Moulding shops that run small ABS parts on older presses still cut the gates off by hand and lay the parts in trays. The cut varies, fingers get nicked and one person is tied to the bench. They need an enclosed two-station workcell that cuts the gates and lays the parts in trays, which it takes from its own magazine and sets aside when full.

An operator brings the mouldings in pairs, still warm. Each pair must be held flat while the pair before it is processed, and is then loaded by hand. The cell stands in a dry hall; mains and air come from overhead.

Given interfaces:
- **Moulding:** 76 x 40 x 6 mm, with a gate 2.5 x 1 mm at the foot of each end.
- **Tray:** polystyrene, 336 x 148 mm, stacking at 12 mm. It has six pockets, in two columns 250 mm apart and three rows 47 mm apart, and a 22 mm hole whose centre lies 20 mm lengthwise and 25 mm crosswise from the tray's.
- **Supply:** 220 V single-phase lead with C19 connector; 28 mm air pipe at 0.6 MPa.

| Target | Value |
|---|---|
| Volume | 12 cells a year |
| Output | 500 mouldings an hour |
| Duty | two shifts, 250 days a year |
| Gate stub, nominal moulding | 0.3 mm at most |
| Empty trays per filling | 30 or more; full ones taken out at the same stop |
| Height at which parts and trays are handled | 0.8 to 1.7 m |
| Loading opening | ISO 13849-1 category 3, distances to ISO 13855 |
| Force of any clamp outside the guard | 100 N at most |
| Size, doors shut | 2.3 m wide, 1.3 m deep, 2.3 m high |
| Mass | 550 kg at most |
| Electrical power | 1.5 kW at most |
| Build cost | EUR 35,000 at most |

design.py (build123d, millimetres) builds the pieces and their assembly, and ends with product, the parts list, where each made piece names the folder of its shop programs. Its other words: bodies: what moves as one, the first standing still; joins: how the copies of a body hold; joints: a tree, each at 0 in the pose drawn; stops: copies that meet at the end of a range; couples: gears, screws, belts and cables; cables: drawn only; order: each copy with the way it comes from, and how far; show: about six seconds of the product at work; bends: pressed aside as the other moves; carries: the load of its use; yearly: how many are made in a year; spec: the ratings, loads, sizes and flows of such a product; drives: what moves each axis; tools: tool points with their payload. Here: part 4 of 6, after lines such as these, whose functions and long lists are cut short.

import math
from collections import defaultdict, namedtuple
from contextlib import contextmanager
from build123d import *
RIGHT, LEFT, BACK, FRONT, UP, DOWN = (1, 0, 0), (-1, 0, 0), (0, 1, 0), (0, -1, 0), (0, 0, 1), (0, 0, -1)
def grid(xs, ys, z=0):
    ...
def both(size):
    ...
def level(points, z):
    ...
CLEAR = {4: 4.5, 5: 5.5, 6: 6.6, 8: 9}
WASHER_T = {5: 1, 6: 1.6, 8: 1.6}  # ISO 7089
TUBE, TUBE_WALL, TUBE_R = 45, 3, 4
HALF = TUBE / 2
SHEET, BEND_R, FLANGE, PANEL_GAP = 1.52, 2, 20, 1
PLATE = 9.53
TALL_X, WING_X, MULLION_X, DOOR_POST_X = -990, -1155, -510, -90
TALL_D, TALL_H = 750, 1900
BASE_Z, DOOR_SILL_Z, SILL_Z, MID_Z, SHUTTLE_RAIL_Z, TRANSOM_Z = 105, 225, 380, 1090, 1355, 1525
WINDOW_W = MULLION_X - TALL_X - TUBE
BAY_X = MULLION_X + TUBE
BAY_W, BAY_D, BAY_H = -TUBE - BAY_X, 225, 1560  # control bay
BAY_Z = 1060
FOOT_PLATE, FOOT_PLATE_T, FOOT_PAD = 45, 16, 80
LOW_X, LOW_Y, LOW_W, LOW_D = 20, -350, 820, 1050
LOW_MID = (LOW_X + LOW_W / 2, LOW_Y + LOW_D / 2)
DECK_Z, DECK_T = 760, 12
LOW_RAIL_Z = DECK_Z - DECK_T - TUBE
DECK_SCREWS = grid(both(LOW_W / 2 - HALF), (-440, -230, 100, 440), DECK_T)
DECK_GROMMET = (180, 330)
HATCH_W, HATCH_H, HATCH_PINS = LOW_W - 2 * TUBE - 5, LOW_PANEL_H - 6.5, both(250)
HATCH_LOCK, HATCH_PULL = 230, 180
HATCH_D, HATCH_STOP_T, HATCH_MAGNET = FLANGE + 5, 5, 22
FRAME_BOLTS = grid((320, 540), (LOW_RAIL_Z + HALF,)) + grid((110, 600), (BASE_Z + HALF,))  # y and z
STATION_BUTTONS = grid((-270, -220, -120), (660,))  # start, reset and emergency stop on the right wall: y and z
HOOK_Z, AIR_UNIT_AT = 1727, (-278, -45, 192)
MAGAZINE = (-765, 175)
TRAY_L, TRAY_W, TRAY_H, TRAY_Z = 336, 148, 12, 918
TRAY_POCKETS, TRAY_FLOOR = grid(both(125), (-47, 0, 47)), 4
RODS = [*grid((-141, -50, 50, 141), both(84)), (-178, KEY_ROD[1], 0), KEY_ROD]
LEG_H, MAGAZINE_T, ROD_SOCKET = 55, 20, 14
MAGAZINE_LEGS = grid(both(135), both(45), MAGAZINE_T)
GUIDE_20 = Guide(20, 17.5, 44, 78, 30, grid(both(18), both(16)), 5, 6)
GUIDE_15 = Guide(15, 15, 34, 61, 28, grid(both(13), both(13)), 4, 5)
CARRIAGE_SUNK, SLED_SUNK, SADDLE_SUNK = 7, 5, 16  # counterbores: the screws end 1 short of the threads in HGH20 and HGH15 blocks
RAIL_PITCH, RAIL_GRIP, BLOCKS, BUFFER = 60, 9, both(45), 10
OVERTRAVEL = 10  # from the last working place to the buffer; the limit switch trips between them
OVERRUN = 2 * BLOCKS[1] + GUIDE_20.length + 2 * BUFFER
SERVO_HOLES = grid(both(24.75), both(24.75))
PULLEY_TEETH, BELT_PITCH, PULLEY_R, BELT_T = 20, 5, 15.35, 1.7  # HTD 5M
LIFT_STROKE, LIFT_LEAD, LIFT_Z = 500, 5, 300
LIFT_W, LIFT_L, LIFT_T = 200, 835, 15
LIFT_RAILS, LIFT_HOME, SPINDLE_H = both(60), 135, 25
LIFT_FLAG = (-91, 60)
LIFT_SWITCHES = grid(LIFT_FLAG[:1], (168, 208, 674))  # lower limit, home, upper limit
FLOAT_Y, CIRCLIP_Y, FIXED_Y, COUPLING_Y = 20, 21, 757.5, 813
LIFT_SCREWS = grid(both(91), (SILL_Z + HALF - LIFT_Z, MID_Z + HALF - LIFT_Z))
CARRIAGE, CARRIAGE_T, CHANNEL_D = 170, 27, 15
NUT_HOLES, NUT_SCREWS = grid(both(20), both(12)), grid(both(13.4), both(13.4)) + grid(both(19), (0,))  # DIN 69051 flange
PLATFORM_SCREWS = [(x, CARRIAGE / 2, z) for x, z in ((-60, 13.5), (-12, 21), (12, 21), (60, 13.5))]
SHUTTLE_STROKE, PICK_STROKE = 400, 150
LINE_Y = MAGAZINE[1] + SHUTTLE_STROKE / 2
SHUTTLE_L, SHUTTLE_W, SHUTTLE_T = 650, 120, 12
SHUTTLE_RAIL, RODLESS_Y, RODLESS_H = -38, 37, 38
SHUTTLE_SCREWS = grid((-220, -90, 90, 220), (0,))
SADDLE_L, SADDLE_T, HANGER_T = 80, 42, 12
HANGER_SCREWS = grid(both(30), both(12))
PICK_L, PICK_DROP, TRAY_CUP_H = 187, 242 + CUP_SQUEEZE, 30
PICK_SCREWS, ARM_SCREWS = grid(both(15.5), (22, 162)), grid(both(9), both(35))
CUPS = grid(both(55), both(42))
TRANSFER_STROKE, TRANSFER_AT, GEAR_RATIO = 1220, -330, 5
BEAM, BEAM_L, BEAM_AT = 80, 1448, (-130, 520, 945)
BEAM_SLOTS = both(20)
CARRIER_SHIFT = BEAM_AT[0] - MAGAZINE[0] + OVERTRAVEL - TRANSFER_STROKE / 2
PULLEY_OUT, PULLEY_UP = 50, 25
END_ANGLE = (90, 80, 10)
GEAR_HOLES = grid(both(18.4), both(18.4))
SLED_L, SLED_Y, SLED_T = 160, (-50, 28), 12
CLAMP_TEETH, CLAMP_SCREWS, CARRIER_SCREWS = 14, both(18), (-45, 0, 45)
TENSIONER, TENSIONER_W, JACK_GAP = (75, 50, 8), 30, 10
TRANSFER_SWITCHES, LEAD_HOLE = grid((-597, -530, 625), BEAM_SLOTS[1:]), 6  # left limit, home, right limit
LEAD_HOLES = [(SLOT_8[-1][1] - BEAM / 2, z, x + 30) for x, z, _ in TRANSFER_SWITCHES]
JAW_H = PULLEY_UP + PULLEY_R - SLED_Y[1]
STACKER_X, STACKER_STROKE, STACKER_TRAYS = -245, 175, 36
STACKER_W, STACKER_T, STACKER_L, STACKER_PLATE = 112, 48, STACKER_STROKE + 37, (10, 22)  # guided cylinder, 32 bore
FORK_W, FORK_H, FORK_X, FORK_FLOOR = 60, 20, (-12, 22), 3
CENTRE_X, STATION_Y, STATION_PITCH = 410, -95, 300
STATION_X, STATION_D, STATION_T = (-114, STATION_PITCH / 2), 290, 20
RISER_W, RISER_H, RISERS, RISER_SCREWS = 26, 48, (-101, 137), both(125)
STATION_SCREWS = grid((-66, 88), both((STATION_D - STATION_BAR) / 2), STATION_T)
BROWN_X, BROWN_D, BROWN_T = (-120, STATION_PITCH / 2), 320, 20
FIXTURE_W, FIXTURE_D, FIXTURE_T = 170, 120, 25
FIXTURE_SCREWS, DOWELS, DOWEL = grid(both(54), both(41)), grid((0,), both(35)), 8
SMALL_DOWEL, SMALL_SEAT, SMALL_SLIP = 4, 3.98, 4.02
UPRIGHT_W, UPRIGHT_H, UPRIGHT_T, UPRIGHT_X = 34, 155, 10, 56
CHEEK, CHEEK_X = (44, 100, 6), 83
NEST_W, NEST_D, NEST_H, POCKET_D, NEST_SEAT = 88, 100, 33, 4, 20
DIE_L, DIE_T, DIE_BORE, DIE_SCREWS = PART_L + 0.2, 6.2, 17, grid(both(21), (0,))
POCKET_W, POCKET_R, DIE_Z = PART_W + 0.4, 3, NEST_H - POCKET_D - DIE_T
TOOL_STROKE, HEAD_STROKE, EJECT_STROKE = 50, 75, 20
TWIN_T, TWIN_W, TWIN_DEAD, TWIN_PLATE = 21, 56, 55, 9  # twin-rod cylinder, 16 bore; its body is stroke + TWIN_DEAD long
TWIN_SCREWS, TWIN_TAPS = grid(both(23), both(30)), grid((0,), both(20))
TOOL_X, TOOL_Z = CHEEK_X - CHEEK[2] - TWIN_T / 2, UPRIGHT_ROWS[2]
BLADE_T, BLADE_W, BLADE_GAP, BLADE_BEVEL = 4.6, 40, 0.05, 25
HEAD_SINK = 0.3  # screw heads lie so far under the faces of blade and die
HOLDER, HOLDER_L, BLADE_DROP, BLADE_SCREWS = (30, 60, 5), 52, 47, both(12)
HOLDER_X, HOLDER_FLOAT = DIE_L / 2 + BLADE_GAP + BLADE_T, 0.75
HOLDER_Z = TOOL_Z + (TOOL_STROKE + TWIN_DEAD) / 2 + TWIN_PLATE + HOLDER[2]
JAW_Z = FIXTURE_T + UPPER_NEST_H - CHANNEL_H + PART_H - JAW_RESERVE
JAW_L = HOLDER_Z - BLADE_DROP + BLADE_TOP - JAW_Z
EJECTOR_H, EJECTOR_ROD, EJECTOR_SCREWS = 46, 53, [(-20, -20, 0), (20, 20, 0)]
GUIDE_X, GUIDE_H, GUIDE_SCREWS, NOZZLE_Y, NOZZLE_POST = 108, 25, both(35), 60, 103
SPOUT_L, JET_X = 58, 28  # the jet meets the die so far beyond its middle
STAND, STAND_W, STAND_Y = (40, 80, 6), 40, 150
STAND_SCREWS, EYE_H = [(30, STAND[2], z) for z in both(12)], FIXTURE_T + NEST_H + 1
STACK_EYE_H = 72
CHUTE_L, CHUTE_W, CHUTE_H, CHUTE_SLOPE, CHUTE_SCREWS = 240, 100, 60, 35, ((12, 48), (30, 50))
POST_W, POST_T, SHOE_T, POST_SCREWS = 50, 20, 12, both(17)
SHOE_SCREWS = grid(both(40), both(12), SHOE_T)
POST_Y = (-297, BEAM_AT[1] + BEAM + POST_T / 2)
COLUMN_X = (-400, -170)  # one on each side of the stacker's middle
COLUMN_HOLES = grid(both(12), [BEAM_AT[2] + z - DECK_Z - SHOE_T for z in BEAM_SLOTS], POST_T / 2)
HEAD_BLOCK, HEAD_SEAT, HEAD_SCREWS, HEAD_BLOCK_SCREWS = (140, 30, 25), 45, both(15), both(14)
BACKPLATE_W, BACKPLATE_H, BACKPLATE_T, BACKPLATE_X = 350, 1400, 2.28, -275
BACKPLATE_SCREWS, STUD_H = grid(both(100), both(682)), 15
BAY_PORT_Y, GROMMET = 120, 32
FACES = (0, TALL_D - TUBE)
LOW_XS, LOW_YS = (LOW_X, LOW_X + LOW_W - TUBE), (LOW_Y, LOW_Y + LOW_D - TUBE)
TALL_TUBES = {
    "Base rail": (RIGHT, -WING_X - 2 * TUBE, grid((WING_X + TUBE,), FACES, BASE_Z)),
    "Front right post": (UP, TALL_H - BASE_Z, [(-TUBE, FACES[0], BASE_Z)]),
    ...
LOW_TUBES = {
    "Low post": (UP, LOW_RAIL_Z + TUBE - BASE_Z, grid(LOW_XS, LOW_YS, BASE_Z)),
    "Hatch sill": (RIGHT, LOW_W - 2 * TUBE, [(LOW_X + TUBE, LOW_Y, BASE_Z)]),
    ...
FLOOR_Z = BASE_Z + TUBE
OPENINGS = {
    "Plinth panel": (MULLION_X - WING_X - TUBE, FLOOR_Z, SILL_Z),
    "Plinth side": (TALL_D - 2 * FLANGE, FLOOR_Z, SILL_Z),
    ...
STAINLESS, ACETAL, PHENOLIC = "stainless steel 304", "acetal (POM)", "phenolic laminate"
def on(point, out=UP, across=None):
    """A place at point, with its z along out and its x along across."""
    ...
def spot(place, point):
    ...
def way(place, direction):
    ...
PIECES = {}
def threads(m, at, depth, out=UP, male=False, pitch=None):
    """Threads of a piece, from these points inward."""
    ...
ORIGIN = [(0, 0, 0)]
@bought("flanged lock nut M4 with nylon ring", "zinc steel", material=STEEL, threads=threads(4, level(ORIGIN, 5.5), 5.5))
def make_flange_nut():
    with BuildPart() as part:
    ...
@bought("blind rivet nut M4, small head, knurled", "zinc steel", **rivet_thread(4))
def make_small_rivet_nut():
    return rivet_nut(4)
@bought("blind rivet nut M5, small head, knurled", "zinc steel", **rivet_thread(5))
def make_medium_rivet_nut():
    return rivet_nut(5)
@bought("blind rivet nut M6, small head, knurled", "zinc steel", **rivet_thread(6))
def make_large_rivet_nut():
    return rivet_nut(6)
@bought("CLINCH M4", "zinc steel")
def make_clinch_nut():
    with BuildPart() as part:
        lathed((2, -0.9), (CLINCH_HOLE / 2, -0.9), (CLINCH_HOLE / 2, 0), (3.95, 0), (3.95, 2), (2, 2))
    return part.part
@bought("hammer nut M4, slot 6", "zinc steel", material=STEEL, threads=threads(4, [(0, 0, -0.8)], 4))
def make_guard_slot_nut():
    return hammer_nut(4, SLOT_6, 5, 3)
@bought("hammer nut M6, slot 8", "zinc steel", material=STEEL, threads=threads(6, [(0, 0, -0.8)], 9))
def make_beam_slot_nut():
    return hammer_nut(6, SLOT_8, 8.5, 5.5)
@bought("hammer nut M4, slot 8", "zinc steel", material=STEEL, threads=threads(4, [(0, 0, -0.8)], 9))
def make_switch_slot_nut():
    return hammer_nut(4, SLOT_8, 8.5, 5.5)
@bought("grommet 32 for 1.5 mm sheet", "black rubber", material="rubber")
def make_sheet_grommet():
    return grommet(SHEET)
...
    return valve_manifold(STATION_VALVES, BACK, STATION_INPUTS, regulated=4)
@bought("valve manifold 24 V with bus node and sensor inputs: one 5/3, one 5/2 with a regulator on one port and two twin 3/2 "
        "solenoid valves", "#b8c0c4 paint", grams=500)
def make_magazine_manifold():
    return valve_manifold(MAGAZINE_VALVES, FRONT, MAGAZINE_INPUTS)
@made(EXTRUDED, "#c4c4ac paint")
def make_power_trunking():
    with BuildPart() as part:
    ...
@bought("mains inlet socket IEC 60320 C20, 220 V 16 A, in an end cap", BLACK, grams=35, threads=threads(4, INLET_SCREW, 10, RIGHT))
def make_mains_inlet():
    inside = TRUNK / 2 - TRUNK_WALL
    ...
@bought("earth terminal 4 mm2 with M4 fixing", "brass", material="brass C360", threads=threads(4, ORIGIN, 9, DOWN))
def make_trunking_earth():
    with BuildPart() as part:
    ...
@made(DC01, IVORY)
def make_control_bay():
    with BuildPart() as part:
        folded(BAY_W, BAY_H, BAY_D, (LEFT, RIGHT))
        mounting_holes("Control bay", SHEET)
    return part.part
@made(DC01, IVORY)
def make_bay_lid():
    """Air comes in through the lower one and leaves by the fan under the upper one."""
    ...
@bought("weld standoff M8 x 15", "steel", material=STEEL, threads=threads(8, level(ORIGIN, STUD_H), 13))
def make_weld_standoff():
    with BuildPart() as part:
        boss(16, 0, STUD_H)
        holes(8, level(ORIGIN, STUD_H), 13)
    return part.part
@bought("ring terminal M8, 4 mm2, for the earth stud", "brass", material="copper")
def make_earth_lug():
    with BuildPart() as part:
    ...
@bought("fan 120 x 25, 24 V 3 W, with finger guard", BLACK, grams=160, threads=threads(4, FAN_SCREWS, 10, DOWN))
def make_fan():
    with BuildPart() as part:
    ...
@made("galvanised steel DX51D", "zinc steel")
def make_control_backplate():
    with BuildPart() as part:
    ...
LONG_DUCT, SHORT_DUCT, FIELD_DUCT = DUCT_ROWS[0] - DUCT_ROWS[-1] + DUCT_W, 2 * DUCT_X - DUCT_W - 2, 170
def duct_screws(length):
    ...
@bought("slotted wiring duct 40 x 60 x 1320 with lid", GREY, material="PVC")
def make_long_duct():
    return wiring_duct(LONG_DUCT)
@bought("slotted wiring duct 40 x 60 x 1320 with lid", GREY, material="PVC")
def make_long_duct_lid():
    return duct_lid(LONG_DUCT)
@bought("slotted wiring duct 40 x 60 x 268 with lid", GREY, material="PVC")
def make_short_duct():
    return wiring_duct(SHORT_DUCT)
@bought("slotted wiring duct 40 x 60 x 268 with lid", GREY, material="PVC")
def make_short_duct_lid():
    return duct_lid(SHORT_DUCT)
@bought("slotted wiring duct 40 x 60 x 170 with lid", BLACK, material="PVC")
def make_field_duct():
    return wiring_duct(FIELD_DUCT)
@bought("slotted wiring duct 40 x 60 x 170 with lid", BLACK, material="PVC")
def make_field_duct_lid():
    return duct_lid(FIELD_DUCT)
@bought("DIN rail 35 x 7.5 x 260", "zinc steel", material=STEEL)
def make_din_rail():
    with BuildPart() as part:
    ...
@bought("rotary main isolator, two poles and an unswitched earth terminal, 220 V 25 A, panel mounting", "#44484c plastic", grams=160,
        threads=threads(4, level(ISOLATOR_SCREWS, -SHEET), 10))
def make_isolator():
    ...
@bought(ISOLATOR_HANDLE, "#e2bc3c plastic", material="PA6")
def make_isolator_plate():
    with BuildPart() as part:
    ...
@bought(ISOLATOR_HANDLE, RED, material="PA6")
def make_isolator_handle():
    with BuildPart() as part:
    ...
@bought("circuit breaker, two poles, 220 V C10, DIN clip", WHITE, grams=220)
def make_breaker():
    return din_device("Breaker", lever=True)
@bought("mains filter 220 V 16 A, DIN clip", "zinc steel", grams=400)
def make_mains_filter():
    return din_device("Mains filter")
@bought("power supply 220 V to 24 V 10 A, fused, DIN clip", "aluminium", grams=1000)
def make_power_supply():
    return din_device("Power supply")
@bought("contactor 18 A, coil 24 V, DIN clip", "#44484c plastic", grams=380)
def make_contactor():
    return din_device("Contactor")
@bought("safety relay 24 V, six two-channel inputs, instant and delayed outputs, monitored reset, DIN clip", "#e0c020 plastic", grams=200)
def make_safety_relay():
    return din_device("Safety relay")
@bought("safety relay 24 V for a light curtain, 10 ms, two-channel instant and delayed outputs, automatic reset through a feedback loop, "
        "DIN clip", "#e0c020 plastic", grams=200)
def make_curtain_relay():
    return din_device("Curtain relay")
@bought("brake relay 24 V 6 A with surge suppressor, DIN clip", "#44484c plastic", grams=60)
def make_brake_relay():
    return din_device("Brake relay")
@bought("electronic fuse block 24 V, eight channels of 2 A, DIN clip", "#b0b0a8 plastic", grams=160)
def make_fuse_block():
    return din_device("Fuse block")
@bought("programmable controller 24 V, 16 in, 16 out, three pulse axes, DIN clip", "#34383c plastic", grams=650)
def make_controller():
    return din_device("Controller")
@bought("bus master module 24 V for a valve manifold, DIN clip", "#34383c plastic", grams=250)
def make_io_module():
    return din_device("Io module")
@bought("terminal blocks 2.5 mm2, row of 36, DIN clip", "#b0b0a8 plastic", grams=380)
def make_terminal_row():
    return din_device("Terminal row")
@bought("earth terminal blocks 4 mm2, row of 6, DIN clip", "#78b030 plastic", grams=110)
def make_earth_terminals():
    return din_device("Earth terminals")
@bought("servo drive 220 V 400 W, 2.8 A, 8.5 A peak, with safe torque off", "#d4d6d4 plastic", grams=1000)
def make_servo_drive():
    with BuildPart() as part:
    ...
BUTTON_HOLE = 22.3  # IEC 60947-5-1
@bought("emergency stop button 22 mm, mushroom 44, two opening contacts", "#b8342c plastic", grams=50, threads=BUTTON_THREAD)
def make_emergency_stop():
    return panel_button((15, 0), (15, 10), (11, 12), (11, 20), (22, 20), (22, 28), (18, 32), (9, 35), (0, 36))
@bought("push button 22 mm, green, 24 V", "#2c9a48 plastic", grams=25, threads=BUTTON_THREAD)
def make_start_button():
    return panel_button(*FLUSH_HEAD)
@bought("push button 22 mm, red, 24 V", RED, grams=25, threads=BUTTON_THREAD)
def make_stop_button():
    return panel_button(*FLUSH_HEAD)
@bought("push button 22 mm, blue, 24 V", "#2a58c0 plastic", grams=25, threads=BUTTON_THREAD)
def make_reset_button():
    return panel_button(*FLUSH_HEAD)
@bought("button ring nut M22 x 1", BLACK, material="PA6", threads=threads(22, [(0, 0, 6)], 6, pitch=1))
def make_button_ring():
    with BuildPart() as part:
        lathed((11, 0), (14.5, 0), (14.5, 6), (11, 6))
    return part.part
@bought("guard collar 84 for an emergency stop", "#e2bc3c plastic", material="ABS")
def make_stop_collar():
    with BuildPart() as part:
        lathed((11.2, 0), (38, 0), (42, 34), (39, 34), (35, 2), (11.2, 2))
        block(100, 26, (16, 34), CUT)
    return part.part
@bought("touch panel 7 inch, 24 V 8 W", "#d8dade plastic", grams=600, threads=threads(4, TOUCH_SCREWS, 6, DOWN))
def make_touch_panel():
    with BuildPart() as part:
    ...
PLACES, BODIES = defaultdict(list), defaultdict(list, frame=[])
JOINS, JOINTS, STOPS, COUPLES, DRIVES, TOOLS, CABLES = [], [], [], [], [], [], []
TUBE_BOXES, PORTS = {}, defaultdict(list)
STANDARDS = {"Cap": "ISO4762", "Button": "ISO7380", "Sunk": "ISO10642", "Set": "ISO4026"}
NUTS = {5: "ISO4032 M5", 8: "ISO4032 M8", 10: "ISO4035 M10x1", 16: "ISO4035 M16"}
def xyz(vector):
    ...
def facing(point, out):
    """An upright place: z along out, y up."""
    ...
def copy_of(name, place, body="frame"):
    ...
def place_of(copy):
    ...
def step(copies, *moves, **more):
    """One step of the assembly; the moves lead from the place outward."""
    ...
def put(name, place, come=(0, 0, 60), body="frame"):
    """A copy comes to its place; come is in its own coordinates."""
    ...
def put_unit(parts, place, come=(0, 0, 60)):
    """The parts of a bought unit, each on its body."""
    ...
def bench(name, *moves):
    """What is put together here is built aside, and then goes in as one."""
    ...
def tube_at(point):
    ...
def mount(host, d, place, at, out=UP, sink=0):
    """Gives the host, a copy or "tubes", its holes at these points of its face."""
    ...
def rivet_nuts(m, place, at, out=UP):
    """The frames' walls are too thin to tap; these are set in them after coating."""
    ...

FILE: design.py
def screws(kind, m, length, place, at, out=UP, sunk=0, body="frame", into=None, face=0, clear=2, onward=()):
    """Screws at these points; into is threaded for them, in its face at z = face. On the axes they go in with threadlocker."""
    name = f"{kind} screw M{m}x{length}"
    if kind == "Flange":
        PIECES[name] = {"bought": f"flanged button head screw M{m} x {length}", "finish": "stainless steel", "material": STAINLESS,
                        "threads": threads(m, ORIGIN, length, male=True)}
    else:
        PIECES[name] = {"bought": f"{STANDARDS[kind]} M{m}x{length}"}
    if into == "tubes":
        rivet_nuts(m, place, level(at, face), out)
    elif into:
        mount(into, m, place, level(at, face), out)
    return step([copy_of(name, place * on(p, out) * Pos(0, 0, -sunk), body) for p in at], way(place, out) * (length + sunk + clear), *onward)


def nuts(m, place, at, out=UP, body="frame", travel=14):
    PIECES[f"Nut M{m}"] = {"bought": NUTS[m]}
    return step([copy_of(f"Nut M{m}", place * on(p, out), body) for p in at], way(place, out) * travel)


def screws_on_washers(kind, m, length, place, at, sunk, body="frame"):
    PIECES[f"Washer M{m}"] = {"bought": f"ISO7089 M{m}"}
    step([copy_of(f"Washer M{m}", place * Pos(p) * Pos(0, 0, -sunk - WASHER_T[m]), body) for p in at], (0, 0, sunk + 10))
    screws(kind, m, length, place, at, sunk=sunk, body=body)


def slot_nuts(name, place, at, along, out=UP):
    for p in at:
        seat = place * on(p, out, Vector(along).cross(Vector(out)))
        step([copy_of(name, seat)], way(seat, UP) * 15, turn={"at": xyz(seat.position), "axis": xyz(way(seat, UP)), "angle": 90})


def dowels(d, length, place, at, host):
    """They are pressed in until their ends lie at these points."""
    name = f"Dowel {d}x{length}"
    PIECES[name] = {"bought": f"ISO2338 {d}x{length}"}
    for pin in step([copy_of(name, place * Pos(p) * Pos(0, 0, -length)) for p in at], way(place, UP) * (length + 10)):
        JOINS.append([pin, host, "press"])


def grommet_in(host, name, place):
    mount(host, GROMMET, place, ORIGIN)
    JOINS.append([put(name, place, (0, 0, 20)), host, "snap"])


def stick_holder(host, place):
    JOINS.append([put("Cable holder", place, (0, 0, 10)), host, "glue"])


def outlet(place, point, out, straight=20):
    """The last two points of a cable or tube that ends here."""
    return [spot(place, Vector(point) + Vector(out) * straight), spot(place, point)]


def fittings(name, place, at, out, spigots, body="frame"):
    """Screws them into these ports; gives the outlet of each."""
    seats = [place * on(p, out, spigot) for p, spigot in zip(at, spigots)]
    step([copy_of(name, seat, body) for seat in seats], way(place, out) * 12)
    return [outlet(seat, ELBOW_TIP, RIGHT) for seat in seats]


def joint(name, kind, at, axis, limits=None, parent="frame", **more):
    JOINTS.append({"name": name, "type": kind, "on": parent, "moves": name, "at": xyz(at), "axis": xyz(axis), **more})
    if limits:
        JOINTS[-1]["range"] = limits


def driven_slide(name, at, axis, limits, by, rated, peak, speed, parent="frame", **more):
    joint(name, "slide", at, axis, limits, parent)
    DRIVES.append({"joint": name, "by": by, "rated": rated, "peak": peak, "speed": speed, **more})


def weld_frame(tubes):
    """The tubes go into the jig from the rear face forward; each is welded to all that it abuts."""
    def abut(a, b):
        shared = sorted(min(a[1][k], b[1][k]) - max(a[0][k], b[0][k]) for k in range(3))
        return shared[0] >= 0 and shared[1] > HALF

    waiting = [(name, axis, (corner, tuple(c + (length if a else TUBE) for c, a in zip(corner, axis))))
               for name, (axis, length, corners) in tubes.items() for corner in corners]
    welded = {}
    while waiting:
        ready = [tube for tube in waiting if not welded or any(abut(tube[2], box) for box in welded.values())]
        name, axis, box = tube = max(ready, key=lambda tube: tube[2][0][1])
        waiting.remove(tube)
        start = [c + HALF * (1 - a) for c, a in zip(box[0], axis)]
        copy, = step([copy_of(name, on(start, axis, UP if axis == RIGHT else RIGHT))], (0, -1100, 0))
        JOINS.extend([copy, other, "weld"] for other in welded if abut(box, welded[other]))  # MIG, ground flush outside
        welded[copy] = box
    TUBE_BOXES.update(welded)


def weld_panel(name, x, y, inward, post=True):
    """It is pushed into a lower corner of its opening."""
    width, low, high = OPENINGS[name]
    opening = facing((x, y, (low + high) / 2), inward)
    panel = put(name, opening * Pos(-PANEL_GAP / 2, -PANEL_GAP / 2), (0, 0, -60))
    for edge in [(0, (low - high) / 2 - 1, 10)] + [(-width / 2 - 1, 0, 10)] * post:
        JOINS.append([panel, tube_at(spot(opening, edge)), "weld"])


def weld_foot_plates(corners):
    for x, y, z in corners:
        plate = put("Foot plate", Pos(x + HALF, y + HALF, z - FOOT_PLATE_T), (0, 0, -40))
        JOINS.append([plate, tube_at((x + HALF, y + HALF, z + 1)), "weld"])


def fit_feet(corners):
    for x, y, z in corners:
        foot = Pos(x + HALF, y + HALF, 0)
        with bench(f"foot {len(PLACES['Levelling foot']) + 1}", (0, 0, -60)):
            put("Levelling foot", foot)
            nuts(16, foot, level(ORIGIN, z - FOOT_PLATE_T - 8), travel=70)


BAY = facing((BAY_X + BAY_W / 2, TUBE + BAY_D, BAY_Z), FRONT)
BACKPLATE = facing((BACKPLATE_X, TUBE + BAY_D - SHEET - STUD_H - BACKPLATE_T, BAY_Z), FRONT)
EARTH_STUD = (0, -740, 0)
BAY_EARTH, DECK_EARTH = BACKPLATE * on(EARTH_STUD, UP, FRONT) * Pos(0, 0, -BACKPLATE_T), on((100, 10, DECK_Z), UP, BACK)
DOOR_EARTH = facing((-400, SHEET + STUD_H, 420), BACK)
FLOOR_GROMMET = (DECK_GROMMET[0], 120, FLOOR_Z + SHEET)


def build_cabinets():
    # Each frame is powder coated after its last weld, before its feet go in
    tall_feet, low_feet = grid((WING_X, -TUBE), FACES, BASE_Z), grid(LOW_XS, LOW_YS, BASE_Z)
    bay_x = BAY_X + BAY_W / 2
    weld_frame(TALL_TUBES)
    weld_foot_plates(tall_feet)
    floor = put("Tall floor", Pos(TALL_X / 2, TALL_D / 2, FLOOR_Z), (1100, 0, 0))
    JOINS.extend([floor, tube_at((x + HALF, TALL_D / 2, BASE_Z + 1)), "weld"] for x in (TALL_X, -TUBE))
    with bench("control bay", (0, 0, 1700)):
        bay = put("Control bay", BAY)
        clinch_nuts(bay, SHEET, [(FIELD, duct_screws(FIELD_DUCT))])
        for p in (*BACKPLATE_SCREWS, EARTH_STUD):
            JOINS.append([put("Weld standoff", BACKPLATE * Pos(p) * Pos(0, 0, -BACKPLATE_T - STUD_H)), bay, "weld"])
        for end in (DOWN, UP):
            JOINS.append([put("Bay lid", on((bay_x, TUBE + BAY_D / 2, BAY_Z + end[2] * BAY_H / 2), end)), bay, "weld"])
    JOINS.extend([bay, tie, "weld"] for tie in ("Lower lift tie-1", "Shuttle tie-1", "Joining tie-1"))
    weld_panel("Plinth side", TALL_X, TALL_D / 2, RIGHT, post=False)
    for y, inward in ((0, BACK), (TALL_D, FRONT)):
        weld_panel("Plinth panel", (WING_X + TUBE + MULLION_X) / 2, y, inward)
    weld_panel("Air panel", bay_x, 0, BACK)
    weld_panel("Rear panel", bay_x, TALL_D, FRONT)
    weld_panel("Rear top panel", bay_x, TALL_D, FRONT)
    weld_panel("Inner panel", 0, TALL_D / 2, LEFT)
    fit_feet(tall_feet)
    bolts = [on((0, y, z), RIGHT, UP) for y, z, _ in FRAME_BOLTS]
    step([copy_of("Crush sleeve", bolt * on(ORIGIN[0], DOWN)) for bolt in bolts], (60, 0, 0))

    with bench("low cabinet", (300, 0, 0)):
        weld_frame(LOW_TUBES)
        weld_foot_plates(low_feet)
        floor = put("Low floor", Pos(*LOW_MID, FLOOR_Z), (900, 0, 0))
        JOINS.extend([floor, tube_at((x + HALF, LOW_MID[1], BASE_Z + 1)), "weld"] for x in LOW_XS)
        for x in HATCH_PINS:
            top = (LOW_MID[0] + x, LOW_Y + HATCH_D + HATCH_STOP_T / 2, LOW_RAIL_Z)
            JOINS.append([put("Hatch stop", on(top, DOWN)), tube_at(top), "weld"])
        weld_panel("Low side panel", LOW_X, LOW_MID[1], RIGHT)
        weld_panel("Button panel", LOW_X + LOW_W, LOW_MID[1], LEFT)
        weld_panel("Low rear panel", LOW_MID[0], LOW_Y + LOW_D, FRONT)
        fit_feet(low_feet)
        grommet_in(floor, "Sheet grommet", Pos(FLOOR_GROMMET))
        step([copy_of("Crush sleeve", bolt * Pos(0, 0, LOW_X)) for bolt in bolts], (-60, 0, 0))
    for bolt in bolts:
        put("Frame spacer", bolt, (80, 0, 0))
        for d, z, out in ((CLEAR[8], -TUBE, DOWN), (SLEEVE_D + 0.5, 0, UP), (SLEEVE_D + 0.5, LOW_X, DOWN), (CLEAR[8], LOW_X + TUBE, UP)):
            mount("tubes", d, bolt, level(ORIGIN, z), out)
        screws("Cap", 8, 120, bolt, level(ORIGIN, -TUBE), DOWN)
        nuts(8, bolt, level(ORIGIN, LOW_X + TUBE))


def fit_air_unit():
    unit = Pos(AIR_UNIT_AT)
    parts = [copy_of(name, unit) for name in ("Air unit", "Regulator knob", "Gauge case", "Gauge dial")]
    step(parts + [copy_of("Air bowl", unit * Pos(p)) for p in BOWLS], (0, -100, 0))
    screws("Cap", 5, 12, unit, AIR_UNIT_SCREWS, FRONT)
    mount("Air panel-1", CLEAR[5], unit * Pos(0, 3), AIR_UNIT_SCREWS, FRONT)
    nuts(5, unit * Pos(0, 3 + SHEET), AIR_UNIT_SCREWS, BACK, travel=350)


def fit_station_buttons():
    for name, (y, z, _) in zip(("Start button", "Reset button", "Emergency stop"), STATION_BUTTONS):
        seat = facing((LOW_X + LOW_W, y, z), RIGHT)
        put(name, seat)
        put("Button ring", seat * on((0, 0, -SHEET), DOWN))
        mount("Button panel-1", BUTTON_HOLE, seat, ORIGIN)
        PORTS["buttons"].append(outlet(seat, (0, 0, -42), DOWN, 30))


def fit_hatch():
    JOINS.append([step([copy_of("Scrap bin", Pos(CENTRE_X, STATION_Y, FLOOR_Z + SHEET))], (0, -450, 0))[0], "Low floor-1", "rests"])
    screws("Cap", 4, 10, Pos(LOW_MID[0], LOW_Y + 14, FLOOR_Z), grid(HATCH_PINS, (0,)), into="tubes")  # their heads locate the hatch
    middle = (LOW_MID[0], LOW_Y, FLOOR_Z + HATCH_H / 2)
    lock = facing(middle, FRONT) * Pos(0, HATCH_LOCK)
    magnets = [put("Hatch magnet", facing((LOW_MID[0] + x, LOW_Y + HATCH_D, LOW_RAIL_Z - HATCH_MAGNET), FRONT)) for x in HATCH_PINS]
    with bench("hatch", (0, 0, 4.3), (0, -100, 0)):
        hatch = put("Hatch", facing(middle, BACK))
        JOINS.extend([hatch, magnet, "magnet"] for magnet in magnets)
        JOINS.append([put("Flush pull", facing(middle, FRONT) * Pos(0, HATCH_PULL)), hatch, "snap"])
        put_unit({"Lock barrel": "frame", "Lock plug": "lock"}, lock)
        put("Lock nut", lock * on((0, 0, -SHEET), DOWN))
    put("Lock cam", lock, (0, 0, -20), "lock")
    screws("Button", 5, 8, lock, level(ORIGIN, -LOCK_GRIP - 3), DOWN, body="lock")
    joint("lock", "hinge", lock.position, BACK, (0, 90))


def earth_lug(place, into=None, body="frame"):
    put("Earth lug", place, body=body)
    screws("Cap", 8, 12, place, level(ORIGIN, 1), body=body, into=into)


def lay_deck():
    for side, flange in ((-1, BACK), (1, FRONT)):
        chute = on((CENTRE_X + side * 260, STATION_Y, LOW_RAIL_Z - 13), UP, (-side, 0, 0)) * Rot(0, CHUTE_SLOPE, 0)
        step([copy_of("Chute", chute * Pos(CHUTE_L / 2, 0, 0))], (0, 0, 250))
        for x, z in CHUTE_SCREWS:
            screws("Button", 5, 12, on(spot(chute, (x, flange[1] * CHUTE_W / 2, z)), FRONT), level(ORIGIN, SHEET), into="tubes")
    deck = Pos(*LOW_MID, DECK_Z - DECK_T)
    put("Deck", deck)
    screws("Sunk", 6, 25, deck, DECK_SCREWS, into="tubes")
    grommet_in("Deck-1", "Deck grommet", Pos(*DECK_GROMMET, DECK_Z))
    earth_lug(DECK_EARTH, "Deck-1")  # the anodising is masked under it


def end_stop(name, place, axis, end, runner, buffer="Buffer", seat=BUFFER_SEAT):
    with bench(f"buffer {len(STOPS) + 1}", way(place, UP) * 50):
        put(name, place)
        STOPS.append({"joint": axis, "at": end, "between": [runner, put(buffer, place * on(seat, RIGHT))]})


LIFT = facing((MULLION_X - LIFT_T, MAGAZINE[1], LIFT_Z), LEFT)


def build_lift():
    bar = facing((TALL_X + TUBE + WINDOW_W / 2, TUBE, SENSOR_BAR_Z), BACK)
    with bench("sensor bar", (0, 15, 0), (-550, 0, 0)):
        put("Sensor bar", bar)
        eye = bar * on((0, -8, SENSOR_BAR_T), UP, BACK)
        put("Photo sensor", eye)
        screws("Cap", 4, 16, eye, EYE_HOLES, into="Sensor bar-1")
    screws("Button", 5, 16, bar, SENSOR_BAR_SCREWS, into="tubes", clear=25)

    spindle = LIFT * on(SPINDLE_AXIS[0], BACK)
    limits = (-OVERTRAVEL, LIFT_STROKE - OVERTRAVEL)
    middle = LIFT_HOME + sum(limits) / 2
    carriage = LIFT * Pos(0, LIFT_HOME, GUIDE_20.height)
    with bench("stack lift", (-10, 0, 0), (0, 0, 1700)):
        plate = put("Lift backplate", LIFT)
        for x in LIFT_RAILS:
            rail = LIFT * on((x, middle, 0), UP, BACK)
            put("Lift rail", rail)
            screws("Cap", 5, 20, rail, level(rail_holes(GUIDE_20, LIFT_STROKE + OVERRUN), RAIL_GRIP), into=plate)
            blocks = [put("Lift block", LIFT * on((x, LIFT_HOME + y, 0), UP, BACK), (800, 0, 0), "lift") for y in BLOCKS]
        for side, runner, end in zip((-1, 1), blocks, limits):
            stop = LIFT * on((LIFT_RAILS[1], middle + side * (LIFT_STROKE + OVERRUN + STOP_L) / 2, 0), UP, (0, -side, 0))
            end_stop("Stop block", stop, "lift", end, runner)
            screws("Cap", 5, 35, stop, STOP_SCREWS, sunk=5.5, into=plate)
        for p in LIFT_SWITCHES:
            put("Limit switch", LIFT * on(p, UP, BACK))
            screws("Cap", 4, 20, LIFT * Pos(p), SWITCH_HOLE, into=plate)
        with bench("lift spindle", way(LIFT, UP) * 80):
            screw = put("Lift screw", spindle, body="lift screw")
            nut = put("Lift nut", spindle * Pos(0, 0, LIFT_HOME), (0, 0, -160), "lift")
            put("Nut housing", spindle * Pos(0, 0, LIFT_HOME), (0, 0, -160), "lift")
            screws("Cap", 5, 20, spindle, level(NUT_SCREWS, LIFT_HOME + 30), body="lift")
            put_unit({"Fixed support": "frame", "Fixed support ring": "lift screw"}, LIFT * Pos(0, FIXED_Y), (0, 80, 0))
            _, ring = put_unit({"Floating support": "frame", "Floating support ring": "lift screw"}, LIFT * Pos(0, FLOAT_Y), (0, -40, 0))
            JOINS.append([ring, screw, "press"])
            JOINS.append([put("Circlip", spindle * Pos(0, 0, CIRCLIP_Y), (0, 0, -30), "lift screw"), screw, "snap"])
        for y, at in ((FLOAT_Y, FLOAT_SCREWS), (FIXED_Y, FIXED_SCREWS)):
            screws("Cap", 6, 45, LIFT * Pos(0, y), at, into=plate)
        with bench("lift slide", way(LIFT, UP) * 60):
            put("Lift carriage", carriage, body="lift")
            put("Switch flag", carriage * Pos(*LIFT_FLAG), (0, 0, -20), "lift")
            screws("Cap", 5, 35, carriage, level([LIFT_FLAG], CARRIAGE_T), body="lift")
        screws("Cap", 5, 25, carriage, LIFT_BLOCK_SCREWS, sunk=CARRIAGE_SUNK, body="lift")
        screws("Cap", 5, 16, carriage, level(NUT_HOLES, CARRIAGE_T), sunk=5.5, body="lift")
        coupling = spindle * Pos(0, 0, COUPLING_Y)
        put("Coupling", coupling, body="lift screw")
        put("Lift motor plate", spindle * Pos(0, 0, LIFT_L))
        screws("Cap", 6, 25, spindle * Pos(0, 0, LIFT_L), MOTOR_PLATE_SCREWS)
        flange = spindle * Pos(0, 0, LIFT_L + MOTOR_PLATE_T)
        motor = put_unit({"Lift motor": "frame", "Lift rotor": "lift screw"}, flange)
        screws("Cap", 5, 16, flange, level(SERVO_HOLES, 8))
        for p, sunk in zip(COUPLING_SCREWS, (2, 0)):
            screws("Set", 4, 10, coupling, [p], FRONT, sunk, "lift screw")
    for at, aside in zip((LIFT_SCREWS[:2], LIFT_SCREWS[2:]), (20, -10)):
        screws("Cap", 6, 30, LIFT, at, into="tubes", face=-LIFT_T, clear=35, onward=[(0, aside, 0)])
    driven_slide("lift", carriage.position, UP, limits, motor, 1400, 4200, 100, brake=True)
    joint("lift screw", "hinge", spot(spindle, (0, 0, FIXED_Y)), UP)
    COUPLES.append({"follows": "lift screw", "drive": "lift", "ratio": -360 / LIFT_LEAD, "between": [screw, nut], "unit": True})

    base = Pos(*MAGAZINE, SILL_Z + TUBE + LEG_H)
    step([copy_of("Magazine leg", base * Pos(p)) for p in level(MAGAZINE_LEGS, -LEG_H)], (0, 0, 100))
    with bench("magazine", (-500, 0, 0)):
        put("Magazine base", base)
        step([copy_of("Magazine rod", base * Pos(p)) for p in level(RODS, MAGAZINE_T - ROD_SOCKET)], (0, 0, 40))
        screws("Cap", 8, 20, base, RODS, DOWN)
    screws("Cap", 6, 90, base, MAGAZINE_LEGS, into="tubes", face=-LEG_H)
    top = LIFT_Z + LIFT_HOME + CARRIAGE / 2
    platform = put("Lift platform", Pos(*MAGAZINE, top), (0, 0, 505), "lift")
    screws("Cap", 6, 20, carriage * Pos(0, PLATE), PLATFORM_SCREWS, BACK, body="lift")
    TOOLS.append({"on": platform, "at": (*MAGAZINE, top + PLATE), "payload_kg": 15})


def stand_post(name, x, y, into, length=20, face=0):
    shoe = Pos(x, y, DECK_Z)
    with bench(f"post {len(PLACES['Post shoe']) + 1}", (0, 0, 40)):
        put("Post shoe", shoe)
        put(name, facing((x, y, DECK_Z + SHOE_T), BACK), (0, 40, 0))
        screws("Cap", 6, 20, shoe, grid(POST_SCREWS, (0,)), DOWN, 6.5)
    screws("Cap", 6, length, shoe, SHOE_SCREWS, into=into, face=face)


BEAM_FACE, STACK_FRAME = facing(BEAM_AT, FRONT), Pos(STACKER_X, LINE_Y, STACK_FRAME_Z)


def build_transfer():
    x, y, z = BEAM_AT
    for column_x in COLUMN_X:
        put("Column packer", Pos(column_x, POST_Y[1], DECK_Z - DECK_T))
        stand_post("Beam column", column_x, POST_Y[1], "tubes", 40, -DECK_T)
    stand_post("Beam column", CENTRE_X, POST_Y[1], "Deck-1")
    sled = BEAM_FACE * Pos(TRANSFER_AT + CARRIER_SHIFT - x, 0, GUIDE_20.height)
    limits = [MAGAZINE[0] - TRANSFER_AT - OVERTRAVEL + travel for travel in (0, TRANSFER_STROKE)]
    drive_x, idler_x = (x + u for u in both(BEAM_L / 2 + PULLEY_OUT))
    gearbox = on((drive_x, y + END_ANGLE[2], z + PULLEY_UP), BACK, UP)
    shelf = Pos(MAGAZINE[0], SHELF_Y, z + BEAM / 2 + SHELF_LEG)
    with bench("transfer axis", (0, -15, 0), (1900, 0, 0)):
        beam = put("Transfer beam", on((x, y + BEAM / 2, z), RIGHT))
        JOINS.extend([put("Lead bush", place_of(beam) * on(p, LEFT), (0, 0, 80)), beam, "snap"] for p in LEAD_HOLES)
        rail = BEAM_FACE * Pos(0, BEAM_SLOTS[0])
        put("Nut strip", rail, (1500, 0, 0))
        put("Transfer rail", rail)
        screws("Cap", 5, 20, rail, level(rail_holes(GUIDE_20, TRANSFER_STROKE + OVERRUN), RAIL_GRIP))
        for u in BLOCKS:
            put("Transfer block", sled * Pos(u, BEAM_SLOTS[0], -GUIDE_20.height), (1100, 0, 0), "transfer")
        for side, end in zip((-1, 1), limits):
            stop = rail * on((side * (TRANSFER_STROKE + OVERRUN + STOP_L) / 2, 0, 0), UP, (-side, 0, 0))
            slot_nuts("Beam slot nut", stop, level(BEAM_STOP_SCREW, 0), RIGHT)
            end_stop("Beam stop", stop, "transfer", end, "Transfer sled-1", "Beam buffer", BEAM_BUFFER_SEAT)
            screws("Cap", 6, 25, stop, BEAM_STOP_SCREW, sunk=BEAM_STOP_SUNK)
        slot_nuts("Switch slot nut", BEAM_FACE, TRANSFER_SWITCHES, RIGHT)
        for p in TRANSFER_SWITCHES:
            put("Limit switch", BEAM_FACE * on(p, UP, LEFT))
            screws("Cap", 4, 20, BEAM_FACE * Pos(p), SWITCH_HOLE)
        for name, side in (("Drive angle", -1), ("Idler angle", 1)):
            angle = on((x + side * BEAM_L / 2, y, z), (0, 0, side), (side, 0, 0))
            put(name, angle, (40, 0, 0))
            screws("Cap", 8, 25, angle, END_SCREWS, RIGHT)
        _, output, hub = put_unit({"Gearbox": "frame", "Gearbox output": "transfer pulley", "Gearbox input": "transfer rotor"}, gearbox, (0, 0, 100))
        screws("Sunk", 5, 20, gearbox, level(GEAR_HOLES, -END_ANGLE[2]), DOWN)
        wheel = on((drive_x, y - 0.5, z + PULLEY_UP), FRONT, DOWN)
        pulley = put("Drive pulley", wheel, body="transfer pulley")
        screws("Set", 4, 6, wheel, TOOTH_SCREW, FRONT, PULLEY_R - 13, "transfer pulley")
        stud = on((idler_x, y - 0.5, z + PULLEY_UP), FRONT)
        _, idler = put_unit({"Idler sleeve": "frame", "Idler pulley": "idler"}, stud)
        tensioner = on((idler_x + TENSIONER_STUD, y + END_ANGLE[2] + TENSIONER[2], z + PULLEY_UP), UP, LEFT)
        with bench("belt tensioner", (0, 40, 0)):
            put("Belt tensioner", tensioner)
            nuts(8, tensioner, JACK_SCREW, LEFT)
            screws("Cap", 8, 35, tensioner, JACK_SCREW, LEFT, TENSIONER[2] + JACK_GAP - 35, clear=10)
        screws("Cap", 8, 50, stud, level(ORIGIN, 30))
        with bench("transfer slide", (0, -60, 0)):
            put("Transfer sled", sled, body="transfer")
            put("Switch flag", sled * Pos(0, BEAM_SLOTS[1]), (0, 0, -20), "transfer")
            screws("Cap", 5, 20, sled, SLED_FLAG, body="transfer")
        screws("Cap", 5, 12, sled, SLED_SCREWS, sunk=SLED_SUNK, body="transfer")
        anvil = Pos(spot(sled, (0, SLED_Y[1], SLED_T / 2)))
        put("Belt anvil", anvil, body="transfer")
        belt, = step([copy_of("Transfer belt", BEAM_FACE * Pos(0, PULLEY_UP, 0.5))], in_place="threaded")
        clamp = put("Belt clamp", anvil * Pos(0, 0, JAW_H), body="transfer")
        screws("Cap", 5, 30, anvil, grid(CLAMP_SCREWS, (0,), JAW_H + 8), body="transfer")
        carrier = Pos(TRANSFER_AT, LINE_Y, CARRIER_Z - PLATE)
        put("Tray carrier", carrier, (0, 0, -40), "transfer")
        screws("Cap", 6, 20, sled, grid(CARRIER_SCREWS, (SLED_Y[0] - PLATE,), SLED_T / 2), FRONT, body="transfer")
        for side in (-1, 1):
            rest = carrier * on((side * REST_X, 0, PLATE), UP, (side, 0, 0))
            put("Tray rest", rest, body="transfer")
            screws_on_washers("Cap", 5, 25, rest, grid((0,), REST_SCREWS, REST_H), sunk=7, body="transfer")
        for column in PLACES["Beam column"]:
            slot_nuts("Beam slot nut", column, level(COLUMN_HOLES, -POST_T / 2), RIGHT)
        slot_nuts("Beam slot nut", shelf, level(SHELF_SCREWS, -SHELF_LEG), RIGHT)
        slot_nuts("Beam slot nut", STACK_FRAME, level(STACK_FRAME_SCREWS, -SHELF_LEG), RIGHT)
    for column in PLACES["Beam column"]:
        screws("Cap", 6, 30, column, COLUMN_HOLES)
    motor = put_unit({"Transfer motor": "frame", "Transfer rotor": "transfer rotor"}, gearbox * Pos(0, 0, GEARBOX_L), (0, 0, 200))
    screws("Cap", 5, 16, gearbox, level(SERVO_HOLES, GEARBOX_L + 8))
    screws("Set", 4, 8, gearbox, INPUT_SCREW, FRONT, body="transfer rotor")
    step([copy_of("Shelf leg", shelf * Pos(p)) for p in level(SHELF_SCREWS, -SHELF_LEG)], (0, 0, 40))
    with bench("shelf", (-450, 0, 0)):
        put("Tray shelf", shelf)
        step([copy_of("Shelf pin", shelf * Pos(p)) for p in level(SHELF_PINS, SHELF_T)], (0, 0, 40))
        screws("Sunk", 5, 20, shelf, SHELF_PINS, DOWN)
    screws("Sunk", 6, 35, shelf, SHELF_SCREWS)
    tray = put("Tray", Pos(TRANSFER_AT, LINE_Y, TRAY_Z), body="tray")
    for p in level(TRAY_POCKETS[::3], TRAY_FLOOR):
        JOINS.append([put("Moulding", place_of(tray) * Pos(p), (0, 0, 20), "tray"), tray, "rests"])

    driven_slide("transfer", sled.position, RIGHT, limits, motor, 360, 1000, 800)
    joint("transfer pulley", "hinge", gearbox.position, BACK)
    joint("transfer rotor", "hinge", spot(gearbox, (0, 0, GEARBOX_L)), BACK)
    joint("idler", "hinge", stud.position, BACK)
    COUPLES.extend([
        {"follows": "transfer pulley", "drive": "transfer", "ratio": 360 / (PULLEY_TEETH * BELT_PITCH), "between": [pulley, clamp], "belt": belt},
        {"follows": "transfer rotor", "drive": "transfer pulley", "ratio": GEAR_RATIO, "between": [hub, output], "unit": True},
        {"follows": "idler", "drive": "transfer pulley", "between": [idler, pulley], "belt": belt}])


SHUTTLE = facing((MULLION_X - SHUTTLE_T, LINE_Y, SHUTTLE_RAIL_Z + HALF), LEFT)


def build_shuttle():
    saddle = SHUTTLE * Pos(0, 0, GUIDE_15.height)
    hanger = saddle * Pos(0, 0, SADDLE_T)
    slide = hanger * Pos(0, -PICK_DROP, HANGER_T)
    arm = Pos(MAGAZINE[0], LINE_Y, slide.position.Z + PICK_TAPS[0][1] - PLATE)
    with bench("tray shuttle", (-80, 0, 0), (0, 0, 900)):
        plate = put("Shuttle plate", SHUTTLE)
        rail, barrel = SHUTTLE * Pos(0, SHUTTLE_RAIL), SHUTTLE * Pos(0, RODLESS_Y)
        put("Shuttle rail", rail)
        screws("Cap", 4, 16, rail, level(rail_holes(GUIDE_15, SHUTTLE_STROKE + SADDLE_L), RAIL_GRIP), into=plate)
        put("Shuttle block", rail, (320, 0, 0), "shuttle")
        rodless = put_unit({"Rodless barrel": "frame", "Rodless slider": "shuttle"}, barrel)
        screws("Cap", 4, 40, barrel, RODLESS_SCREWS, into=plate)
        PORTS["shuttle"] = fittings("Throttle", barrel, RODLESS_PORTS, BACK, (RIGHT, LEFT)) + [outlet(barrel, (-60, 15, 15), BACK)]
        PORTS["brake"] = fittings("Elbow", barrel, BRAKE_PORT, BACK, (LEFT,), "shuttle")
        for side in (-1, 1):
            post = SHUTTLE * on((side * ((SHUTTLE_STROKE + SADDLE_L) / 2 + ABSORBER_REACH), 0, 0), UP, (-side, 0, 0))
            put("Absorber block", post)
            screws("Cap", 5, 50, post, ABSORBER_SCREWS, sunk=10, into=plate)
            absorber = put("Shock absorber", post * on((0, 0, ABSORBER_H), RIGHT))
            nuts(10, post, [(-8, 0, ABSORBER_H)], LEFT, travel=25)
            STOPS.append({"joint": "shuttle", "at": -side * SHUTTLE_STROKE / 2, "between": ["Shuttle saddle-1", absorber]})
        put("Shuttle saddle", saddle, body="shuttle")
        screws("Cap", 4, 30, saddle, SADDLE_BLOCK_SCREWS, sunk=SADDLE_SUNK, body="shuttle")
        screws("Cap", 4, 30, saddle, SADDLE_SLIDER_SCREWS, sunk=8, body="shuttle")
        put("Hanger", hanger, body="shuttle")
        screws("Cap", 6, 25, hanger, level(HANGER_SCREWS, HANGER_T), body="shuttle")
        put("Tray ejector", hanger * Pos(0, 35, HANGER_T), body="shuttle")
        screws("Cap", 5, 25, hanger * Pos(0, 35, HANGER_T), VACUUM_HOLES, body="shuttle", into="Hanger-1")
        cylinder = put_unit({"Pick cylinder": "shuttle", "Pick rods": "pick"}, slide)
        screws("Cap", 5, 45, slide, level(PICK_SCREWS, 36), body="shuttle", into="Hanger-1")
        PORTS["pick"] = fittings("Throttle", slide, PICK_PORTS, UP, (LEFT, LEFT), "shuttle") + [outlet(slide, (-41.5, 150, 25), LEFT)]
        PORTS["pilot"] = fittings("Elbow", slide, PICK_PILOT, UP, (RIGHT,), "shuttle")
        put("Cup arm", arm, (0, 0, -40), "pick")
        screws("Cap", 5, 16, slide * Pos(0, -PLATE), PICK_TAPS, FRONT, body="pick")
        step([copy_of("Tray cup", arm * on(p, DOWN), "pick") for p in CUPS], (0, 0, -20))
        PORTS["cups"] = fittings("Elbow", arm, level(CUPS, PLATE), UP, [RIGHT] * len(CUPS), "pick")
    screws("Cap", 6, 25, SHUTTLE, SHUTTLE_SCREWS, into="tubes", face=-SHUTTLE_T)
    for y in (395, 505):
        stick_holder("Shuttle tie-1", on((BAY_X, y, SHUTTLE_RAIL_Z + HALF), RIGHT))
    driven_slide("shuttle", saddle.position, BACK, both(SHUTTLE_STROKE / 2), rodless, 155, 188, 300, brake=True)
    driven_slide("pick", spot(slide, PICK_AXIS[0]), DOWN, (0, PICK_STROKE), cylinder, 141, 188, 300, "shuttle")
    TOOLS.append({"on": "Cup arm-1", "at": xyz(spot(arm, (0, 0, -TRAY_CUP_H))), "payload_kg": 1})

def stand_sensor(name, stand, height, come, on_post=False):
    eye = stand * on((STAND[2], height, 0), RIGHT, BACK)
    with bench(f"{name} sensor", come):
        put("Sensor stand", stand)
        put("Photo sensor", eye)
        screws("Cap", 4, 16, eye, EYE_HOLES)
    if on_post:
        rivet_nuts(5, stand * Pos(0, -STAND[2]), STAND_SCREWS, BACK)
        screws("Cap", 5, 20, stand, STAND_SCREWS, BACK, clear=STAND[1], onward=[come])
    else:
        screws("Cap", 5, 20, stand, STAND_SCREWS, BACK)


AT_STACKER, PAWLS = {"transfer": STACKER_X - TRANSFER_AT}, ("left pawl", "right pawl")
TRAY_LIFT = PUSHER_Z + STACKER_STROKE - TRAY_Z


def fit_tray_pusher():
    barrel = Pos(STACKER_X, LINE_Y, STACKER_Z)
    bracket = on((STACKER_X, LINE_Y + STACKER_T / 2, LOW_RAIL_Z + TUBE), LEFT, UP)
    plate = barrel * Pos(0, 0, STACKER_PLATE[1])
    with bench("stacker cylinder", (0, 0, 300)):
        put("Stacker bracket", bracket)
        cylinder = put_unit({"Stacker cylinder": "frame", "Stacker rods": "stacker"}, barrel, (0, -60, 0))
        screws("Cap", 6, 60, barrel, STACKER_SCREWS, FRONT)
        PORTS["stacker"] = fittings("Throttle", barrel, STACKER_PORTS, FRONT, (RIGHT, RIGHT)) + [outlet(barrel, (STACKER_W / 2, -12, -40), RIGHT)]
    screws("Cap", 6, 25, bracket, BRACKET_SCREWS, RIGHT)
    rivet_nuts(6, bracket * Pos(-END_ANGLE[2], 0), BRACKET_SCREWS, RIGHT)
    pusher = put("Tray pusher", plate, body="stacker")
    screws("Sunk", 6, 20, plate, level(STACKER_TAPS, PLATE), body="stacker")
    driven_slide("stacker", barrel.position, UP, (0, STACKER_STROKE), cylinder, 400, 480, 150)
    JOINTS[-1]["after"] = AT_STACKER
    TOOLS.append({"on": pusher, "at": xyz(spot(plate, (0, 0, PLATE))), "payload_kg": 21})


def build_stack_frame():
    forks = [STACK_FRAME * on((side * PAWL_X, 0, PLATE), UP, (-side, 0, 0)) for side in (-1, 1)]
    step([copy_of("Shelf leg", STACK_FRAME * Pos(p)) for p in level(STACK_FRAME_SCREWS, -SHELF_LEG)], (0, 0, 40))
    with bench("stack frame", (0, 0, 60)):
        put("Stack frame", STACK_FRAME)
        for body, fork in zip(PAWLS, forks):
            pin = fork * on((0, 0, PAWL_Z), FRONT)
            with bench(f"{body} fork", (0, 0, 40)):
                cheeks = put("Pawl fork", fork)
                pawl = put("Stack pawl", pin, (0, 30, 0), body)
                dowels(DOWEL, FORK_W, pin, level(ORIGIN, FORK_W / 2), cheeks)
            screws("Cap", 5, 30, fork, FORK_SCREWS)
            joint(body, "hinge", pin.position, way(pin, UP), (0, PAWL_SWING))
            STOPS.extend({"joint": body, "at": angle, "between": [pawl, cheeks]} for angle in (0, PAWL_SWING))
        step([copy_of("Stack rod", STACK_FRAME * Pos(p)) for p in level(STACK_RODS, PLATE)], (0, 0, 40))
        screws("Cap", 6, 20, STACK_FRAME, STACK_RODS, DOWN)
    screws("Sunk", 6, 40, STACK_FRAME, STACK_FRAME_SCREWS)
    joint("tray", "slide", place_of("Tray-1").position, UP, (0, TRAY_LIFT), "transfer", lifts_off=True, holds_by=["Stack pawl-1", "Tray-1"],
          after=AT_STACKER | dict.fromkeys(PAWLS, PAWL_SWING))
    STOPS.append({"joint": "tray", "at": 0, "between": ["Tray-1", "Tray rest-1"]})


def fit_stack_sensors():
    """On the left posts, one sees the magazine's top tray at the level of the pick, and one the last tray that the shelf takes.
    A third, on the shuttle tie, sees the last tray that the stacker takes."""
    x, full = TALL_X + 2, SHELF_Z + (SHELF_TRAYS - 0.5) * TRAY_H
    stand_sensor("stack", on((x, TUBE, TRAY_Z + TRAY_H / 2), UP, RIGHT), STACK_EYE_H, (-250, 0, 0), on_post=True)
    stand_sensor("shelf", on((x, TALL_D - TUBE, full), DOWN, RIGHT), STACK_EYE_H, (-250, 0, 0), on_post=True)
    stand_sensor("stacker", on((MULLION_X + 2, LINE_Y + 60, SHUTTLE_RAIL_Z + TUBE), FRONT, RIGHT), EYE_H, (0, 0, 120), on_post=True)


def build_fixture(name, base, tool, nest, nest_body, dowel, dowel_top):
    """A base with two uprights; behind each, a cylinder pulls a blade down past the die, or a jaw down on the moulding."""
    with bench(f"{name} fixture", (0, 0, 60)):
        dowels(DOWEL, dowel, base, level(DOWELS, dowel_top), put("Fixture base", base))
        put(nest, base * Pos(0, 0, FIXTURE_T), body=nest_body)
        if tool == "Blade":
            die = base * Pos(0, 0, FIXTURE_T + DIE_Z)
            put("Die plate", die, body=nest_body)
            screws("Sunk", 4, 16, die, level(DIE_SCREWS, DIE_T), sunk=HEAD_SINK, body=nest_body)
        for side, letter in ((-1, "a"), (1, "b")):
            body, outward, inward = f"{name} {letter}", (side, 0, 0), (-side, 0, 0)
            barrel = base * Pos(side * TOOL_X, 0, TOOL_Z)
            upright = base * facing((side * UPRIGHT_X, -FIXTURE_D / 2, 0), FRONT)
            holder = base * on((side * HOLDER_X, 0, HOLDER_Z), (0, side, 0), outward)
            blade = base * facing((side * (HOLDER_X - BLADE_T), 0, HOLDER_Z - BLADE_DROP), outward)
            jaw = base * facing((side * HOLDER_X, 0, JAW_Z + JAW_L / 2), inward)
            with bench(f"{body} unit", (0, 0, 60)):
                put("Cheek", base * on((side * CHEEK_X, -FIXTURE_D / 2, TOOL_Z), (0, 0, -side), inward))
                cylinder = put_unit({"Tool cylinder": "frame", "Tool rods": body}, barrel, Vector(inward) * 50)
                screws("Cap", 4, 25, barrel, [(-side * TWIN_T / 2, y, z) for y, z, _ in TWIN_SCREWS], inward, 2)
                PORTS[body] = fittings("Elbow" if tool == "Blade" else "Throttle", barrel, twin_ports(TOOL_STROKE), BACK, (UP, DOWN))
                PORTS[body].append(outlet(barrel, (0, TWIN_W / 2, 0), BACK))
                put("Tool holder", holder, (0, -70, 0), body)
                screws("Flange", 4, 12, holder, HOLDER_TOP, FRONT, body=body)
                if tool == "Blade":
                    put(tool, blade, (0, 0, -20), body)
                    screws("Sunk", 4, 10, blade, grid(BLADE_SCREWS, (0,)), DOWN, HEAD_SINK, body)
                else:
                    put(tool, jaw, (0, 0, 20), body)
                    screws("Button", 4, 8, jaw, JAW_SCREWS, body=body)
            dowels(SMALL_DOWEL, 16, upright, UPRIGHT_DOWELS, put("Upright", upright))
            screws("Cap", 4, 12, upright, UPRIGHT_SCREWS, sunk=4.5)
            # A gate takes 125 N to cut; the open holders get 0.2 MPa, so that their flat feet hurt no finger
            pull, push = (181, 241) if tool == "Blade" else (60, 80)
            driven_slide(body, barrel.position, UP, (0, TOOL_STROKE), cylinder, pull, push, 150)
    screws("Cap", 8, 35, base, level(FIXTURE_SCREWS, FIXTURE_T), sunk=8.5)


SIDES = {"left": -1, "right": 1}
BLADES = [f"{side} tool {letter}" for side in SIDES for letter in "ab"]
JAWS = [f"{side} holder {letter}" for side in SIDES for letter in "ab"]
HEADS, NESTS = [f"{side} head" for side in SIDES], [f"{side} nest" for side in SIDES]
STATION_MANIFOLD = Pos(88, 140, DECK_Z)
SAFETY_VALVE, DUMP_VALVE = (STATION_MANIFOLD * Pos(0, y) * Rot(0, 0, 90) for y in (195, 315))
MAGAZINE_MANIFOLD = Pos(MULLION_X + HALF, 520, MID_Z + TUBE)


def build_stations():
    for name, side in SIDES.items():
        floor = Pos(CENTRE_X + side * STATION_PITCH / 2, STATION_Y, DECK_Z)
        turned = floor * on((0, 0, 0), UP, (-side, 0, 0))
        barrel, base = floor, floor * Pos(0, 0, STATION_T + RISER_H + BROWN_T)
        nest = f"{name} nest"
        put("Station base", turned)
        screws("Cap", 6, 25, turned, STATION_SCREWS, sunk=6.5, into="Deck-1")
        cylinder = put_unit({"Ejector cylinder": "frame", "Ejector rod": nest}, barrel)
        screws("Cap", 5, 50, barrel, level(EJECTOR_SCREWS, EJECTOR_H), sunk=6, into="Deck-1")
        PORTS[nest] = fittings("Elbow", barrel, EJECTOR_PORTS, BACK, (LEFT, LEFT)) + [outlet(barrel, (18, 26, 23), (1, 1, 0))]
        step([copy_of("Riser", turned * Pos(x, 0, STATION_T)) for x in RISERS], (0, 0, 60))
        put("Brown plate", turned * Pos(0, 0, STATION_T + RISER_H))
        screws_on_washers("Cap", 6, 70, turned, grid(RISERS, RISER_SCREWS, STATION_T + RISER_H + BROWN_T), sunk=8)
        put("Ejector stem", barrel * Pos(0, 0, EJECTOR_ROD), body=nest)
        build_fixture(f"{name} tool", base, "Blade", "Nest", nest, 60, 55)
        screws_on_washers("Cap", 8, 90, base, level(ORIGIN, FIXTURE_T + NEST_H), sunk=NEST_H - NEST_SEAT, body=nest)
        driven_slide(nest, barrel.position, UP, (0, EJECT_STROKE), cylinder, 630, 750, 100)
        for hand in (-1, 1):
            guide = base * Pos(hand * GUIDE_X, 0)
            nozzle = guide * on((0, NOZZLE_Y, GUIDE_H + NOZZLE_POST), UP, (hand * (GUIDE_X + JET_X), NOZZLE_Y, 0))
            with bench(f"nozzle {len(PLACES['Side guide']) + 1}", (0, 0, 60)):
                put("Side guide", guide)
                put("Nozzle post", guide * Pos(0, NOZZLE_Y, GUIDE_H))
                screws("Cap", 5, 25, guide, [(0, NOZZLE_Y, 0)], DOWN, 10)
                put("Air nozzle", nozzle)
                screws("Cap", 5, 25, nozzle, level(ORIGIN, 20), sunk=5.5)
            screws("Cap", 5, 30, guide, grid((0,), GUIDE_SCREWS, GUIDE_H), sunk=7)
            PORTS["nozzles"].append(outlet(nozzle, NOZZLE_INLET, RIGHT, 55 if hand == side else 18))
        stand_sensor(name, base * on((0, STAND_Y, 0), LEFT, FRONT), EYE_H, (0, 0, 120))
    put("Station manifold", STATION_MANIFOLD)
    screws("Cap", 5, 30, STATION_MANIFOLD, manifold_screws(STATION_VALVES), into="Deck-1")
    for name, valve in (("Safety exhaust valve", SAFETY_VALVE), ("Dump valve", DUMP_VALVE)):
        put(name, valve)
        screws("Cap", 5, 16, valve, DUMP_SCREWS, into="Deck-1")
    put("Magazine manifold", MAGAZINE_MANIFOLD, (600, 0, 0))
    screws("Cap", 5, 35, MAGAZINE_MANIFOLD, manifold_screws(MAGAZINE_VALVES), into="tubes")


MAST_X = CENTRE_X + HEAD_BLOCKS[1] - HEAD_SEAT
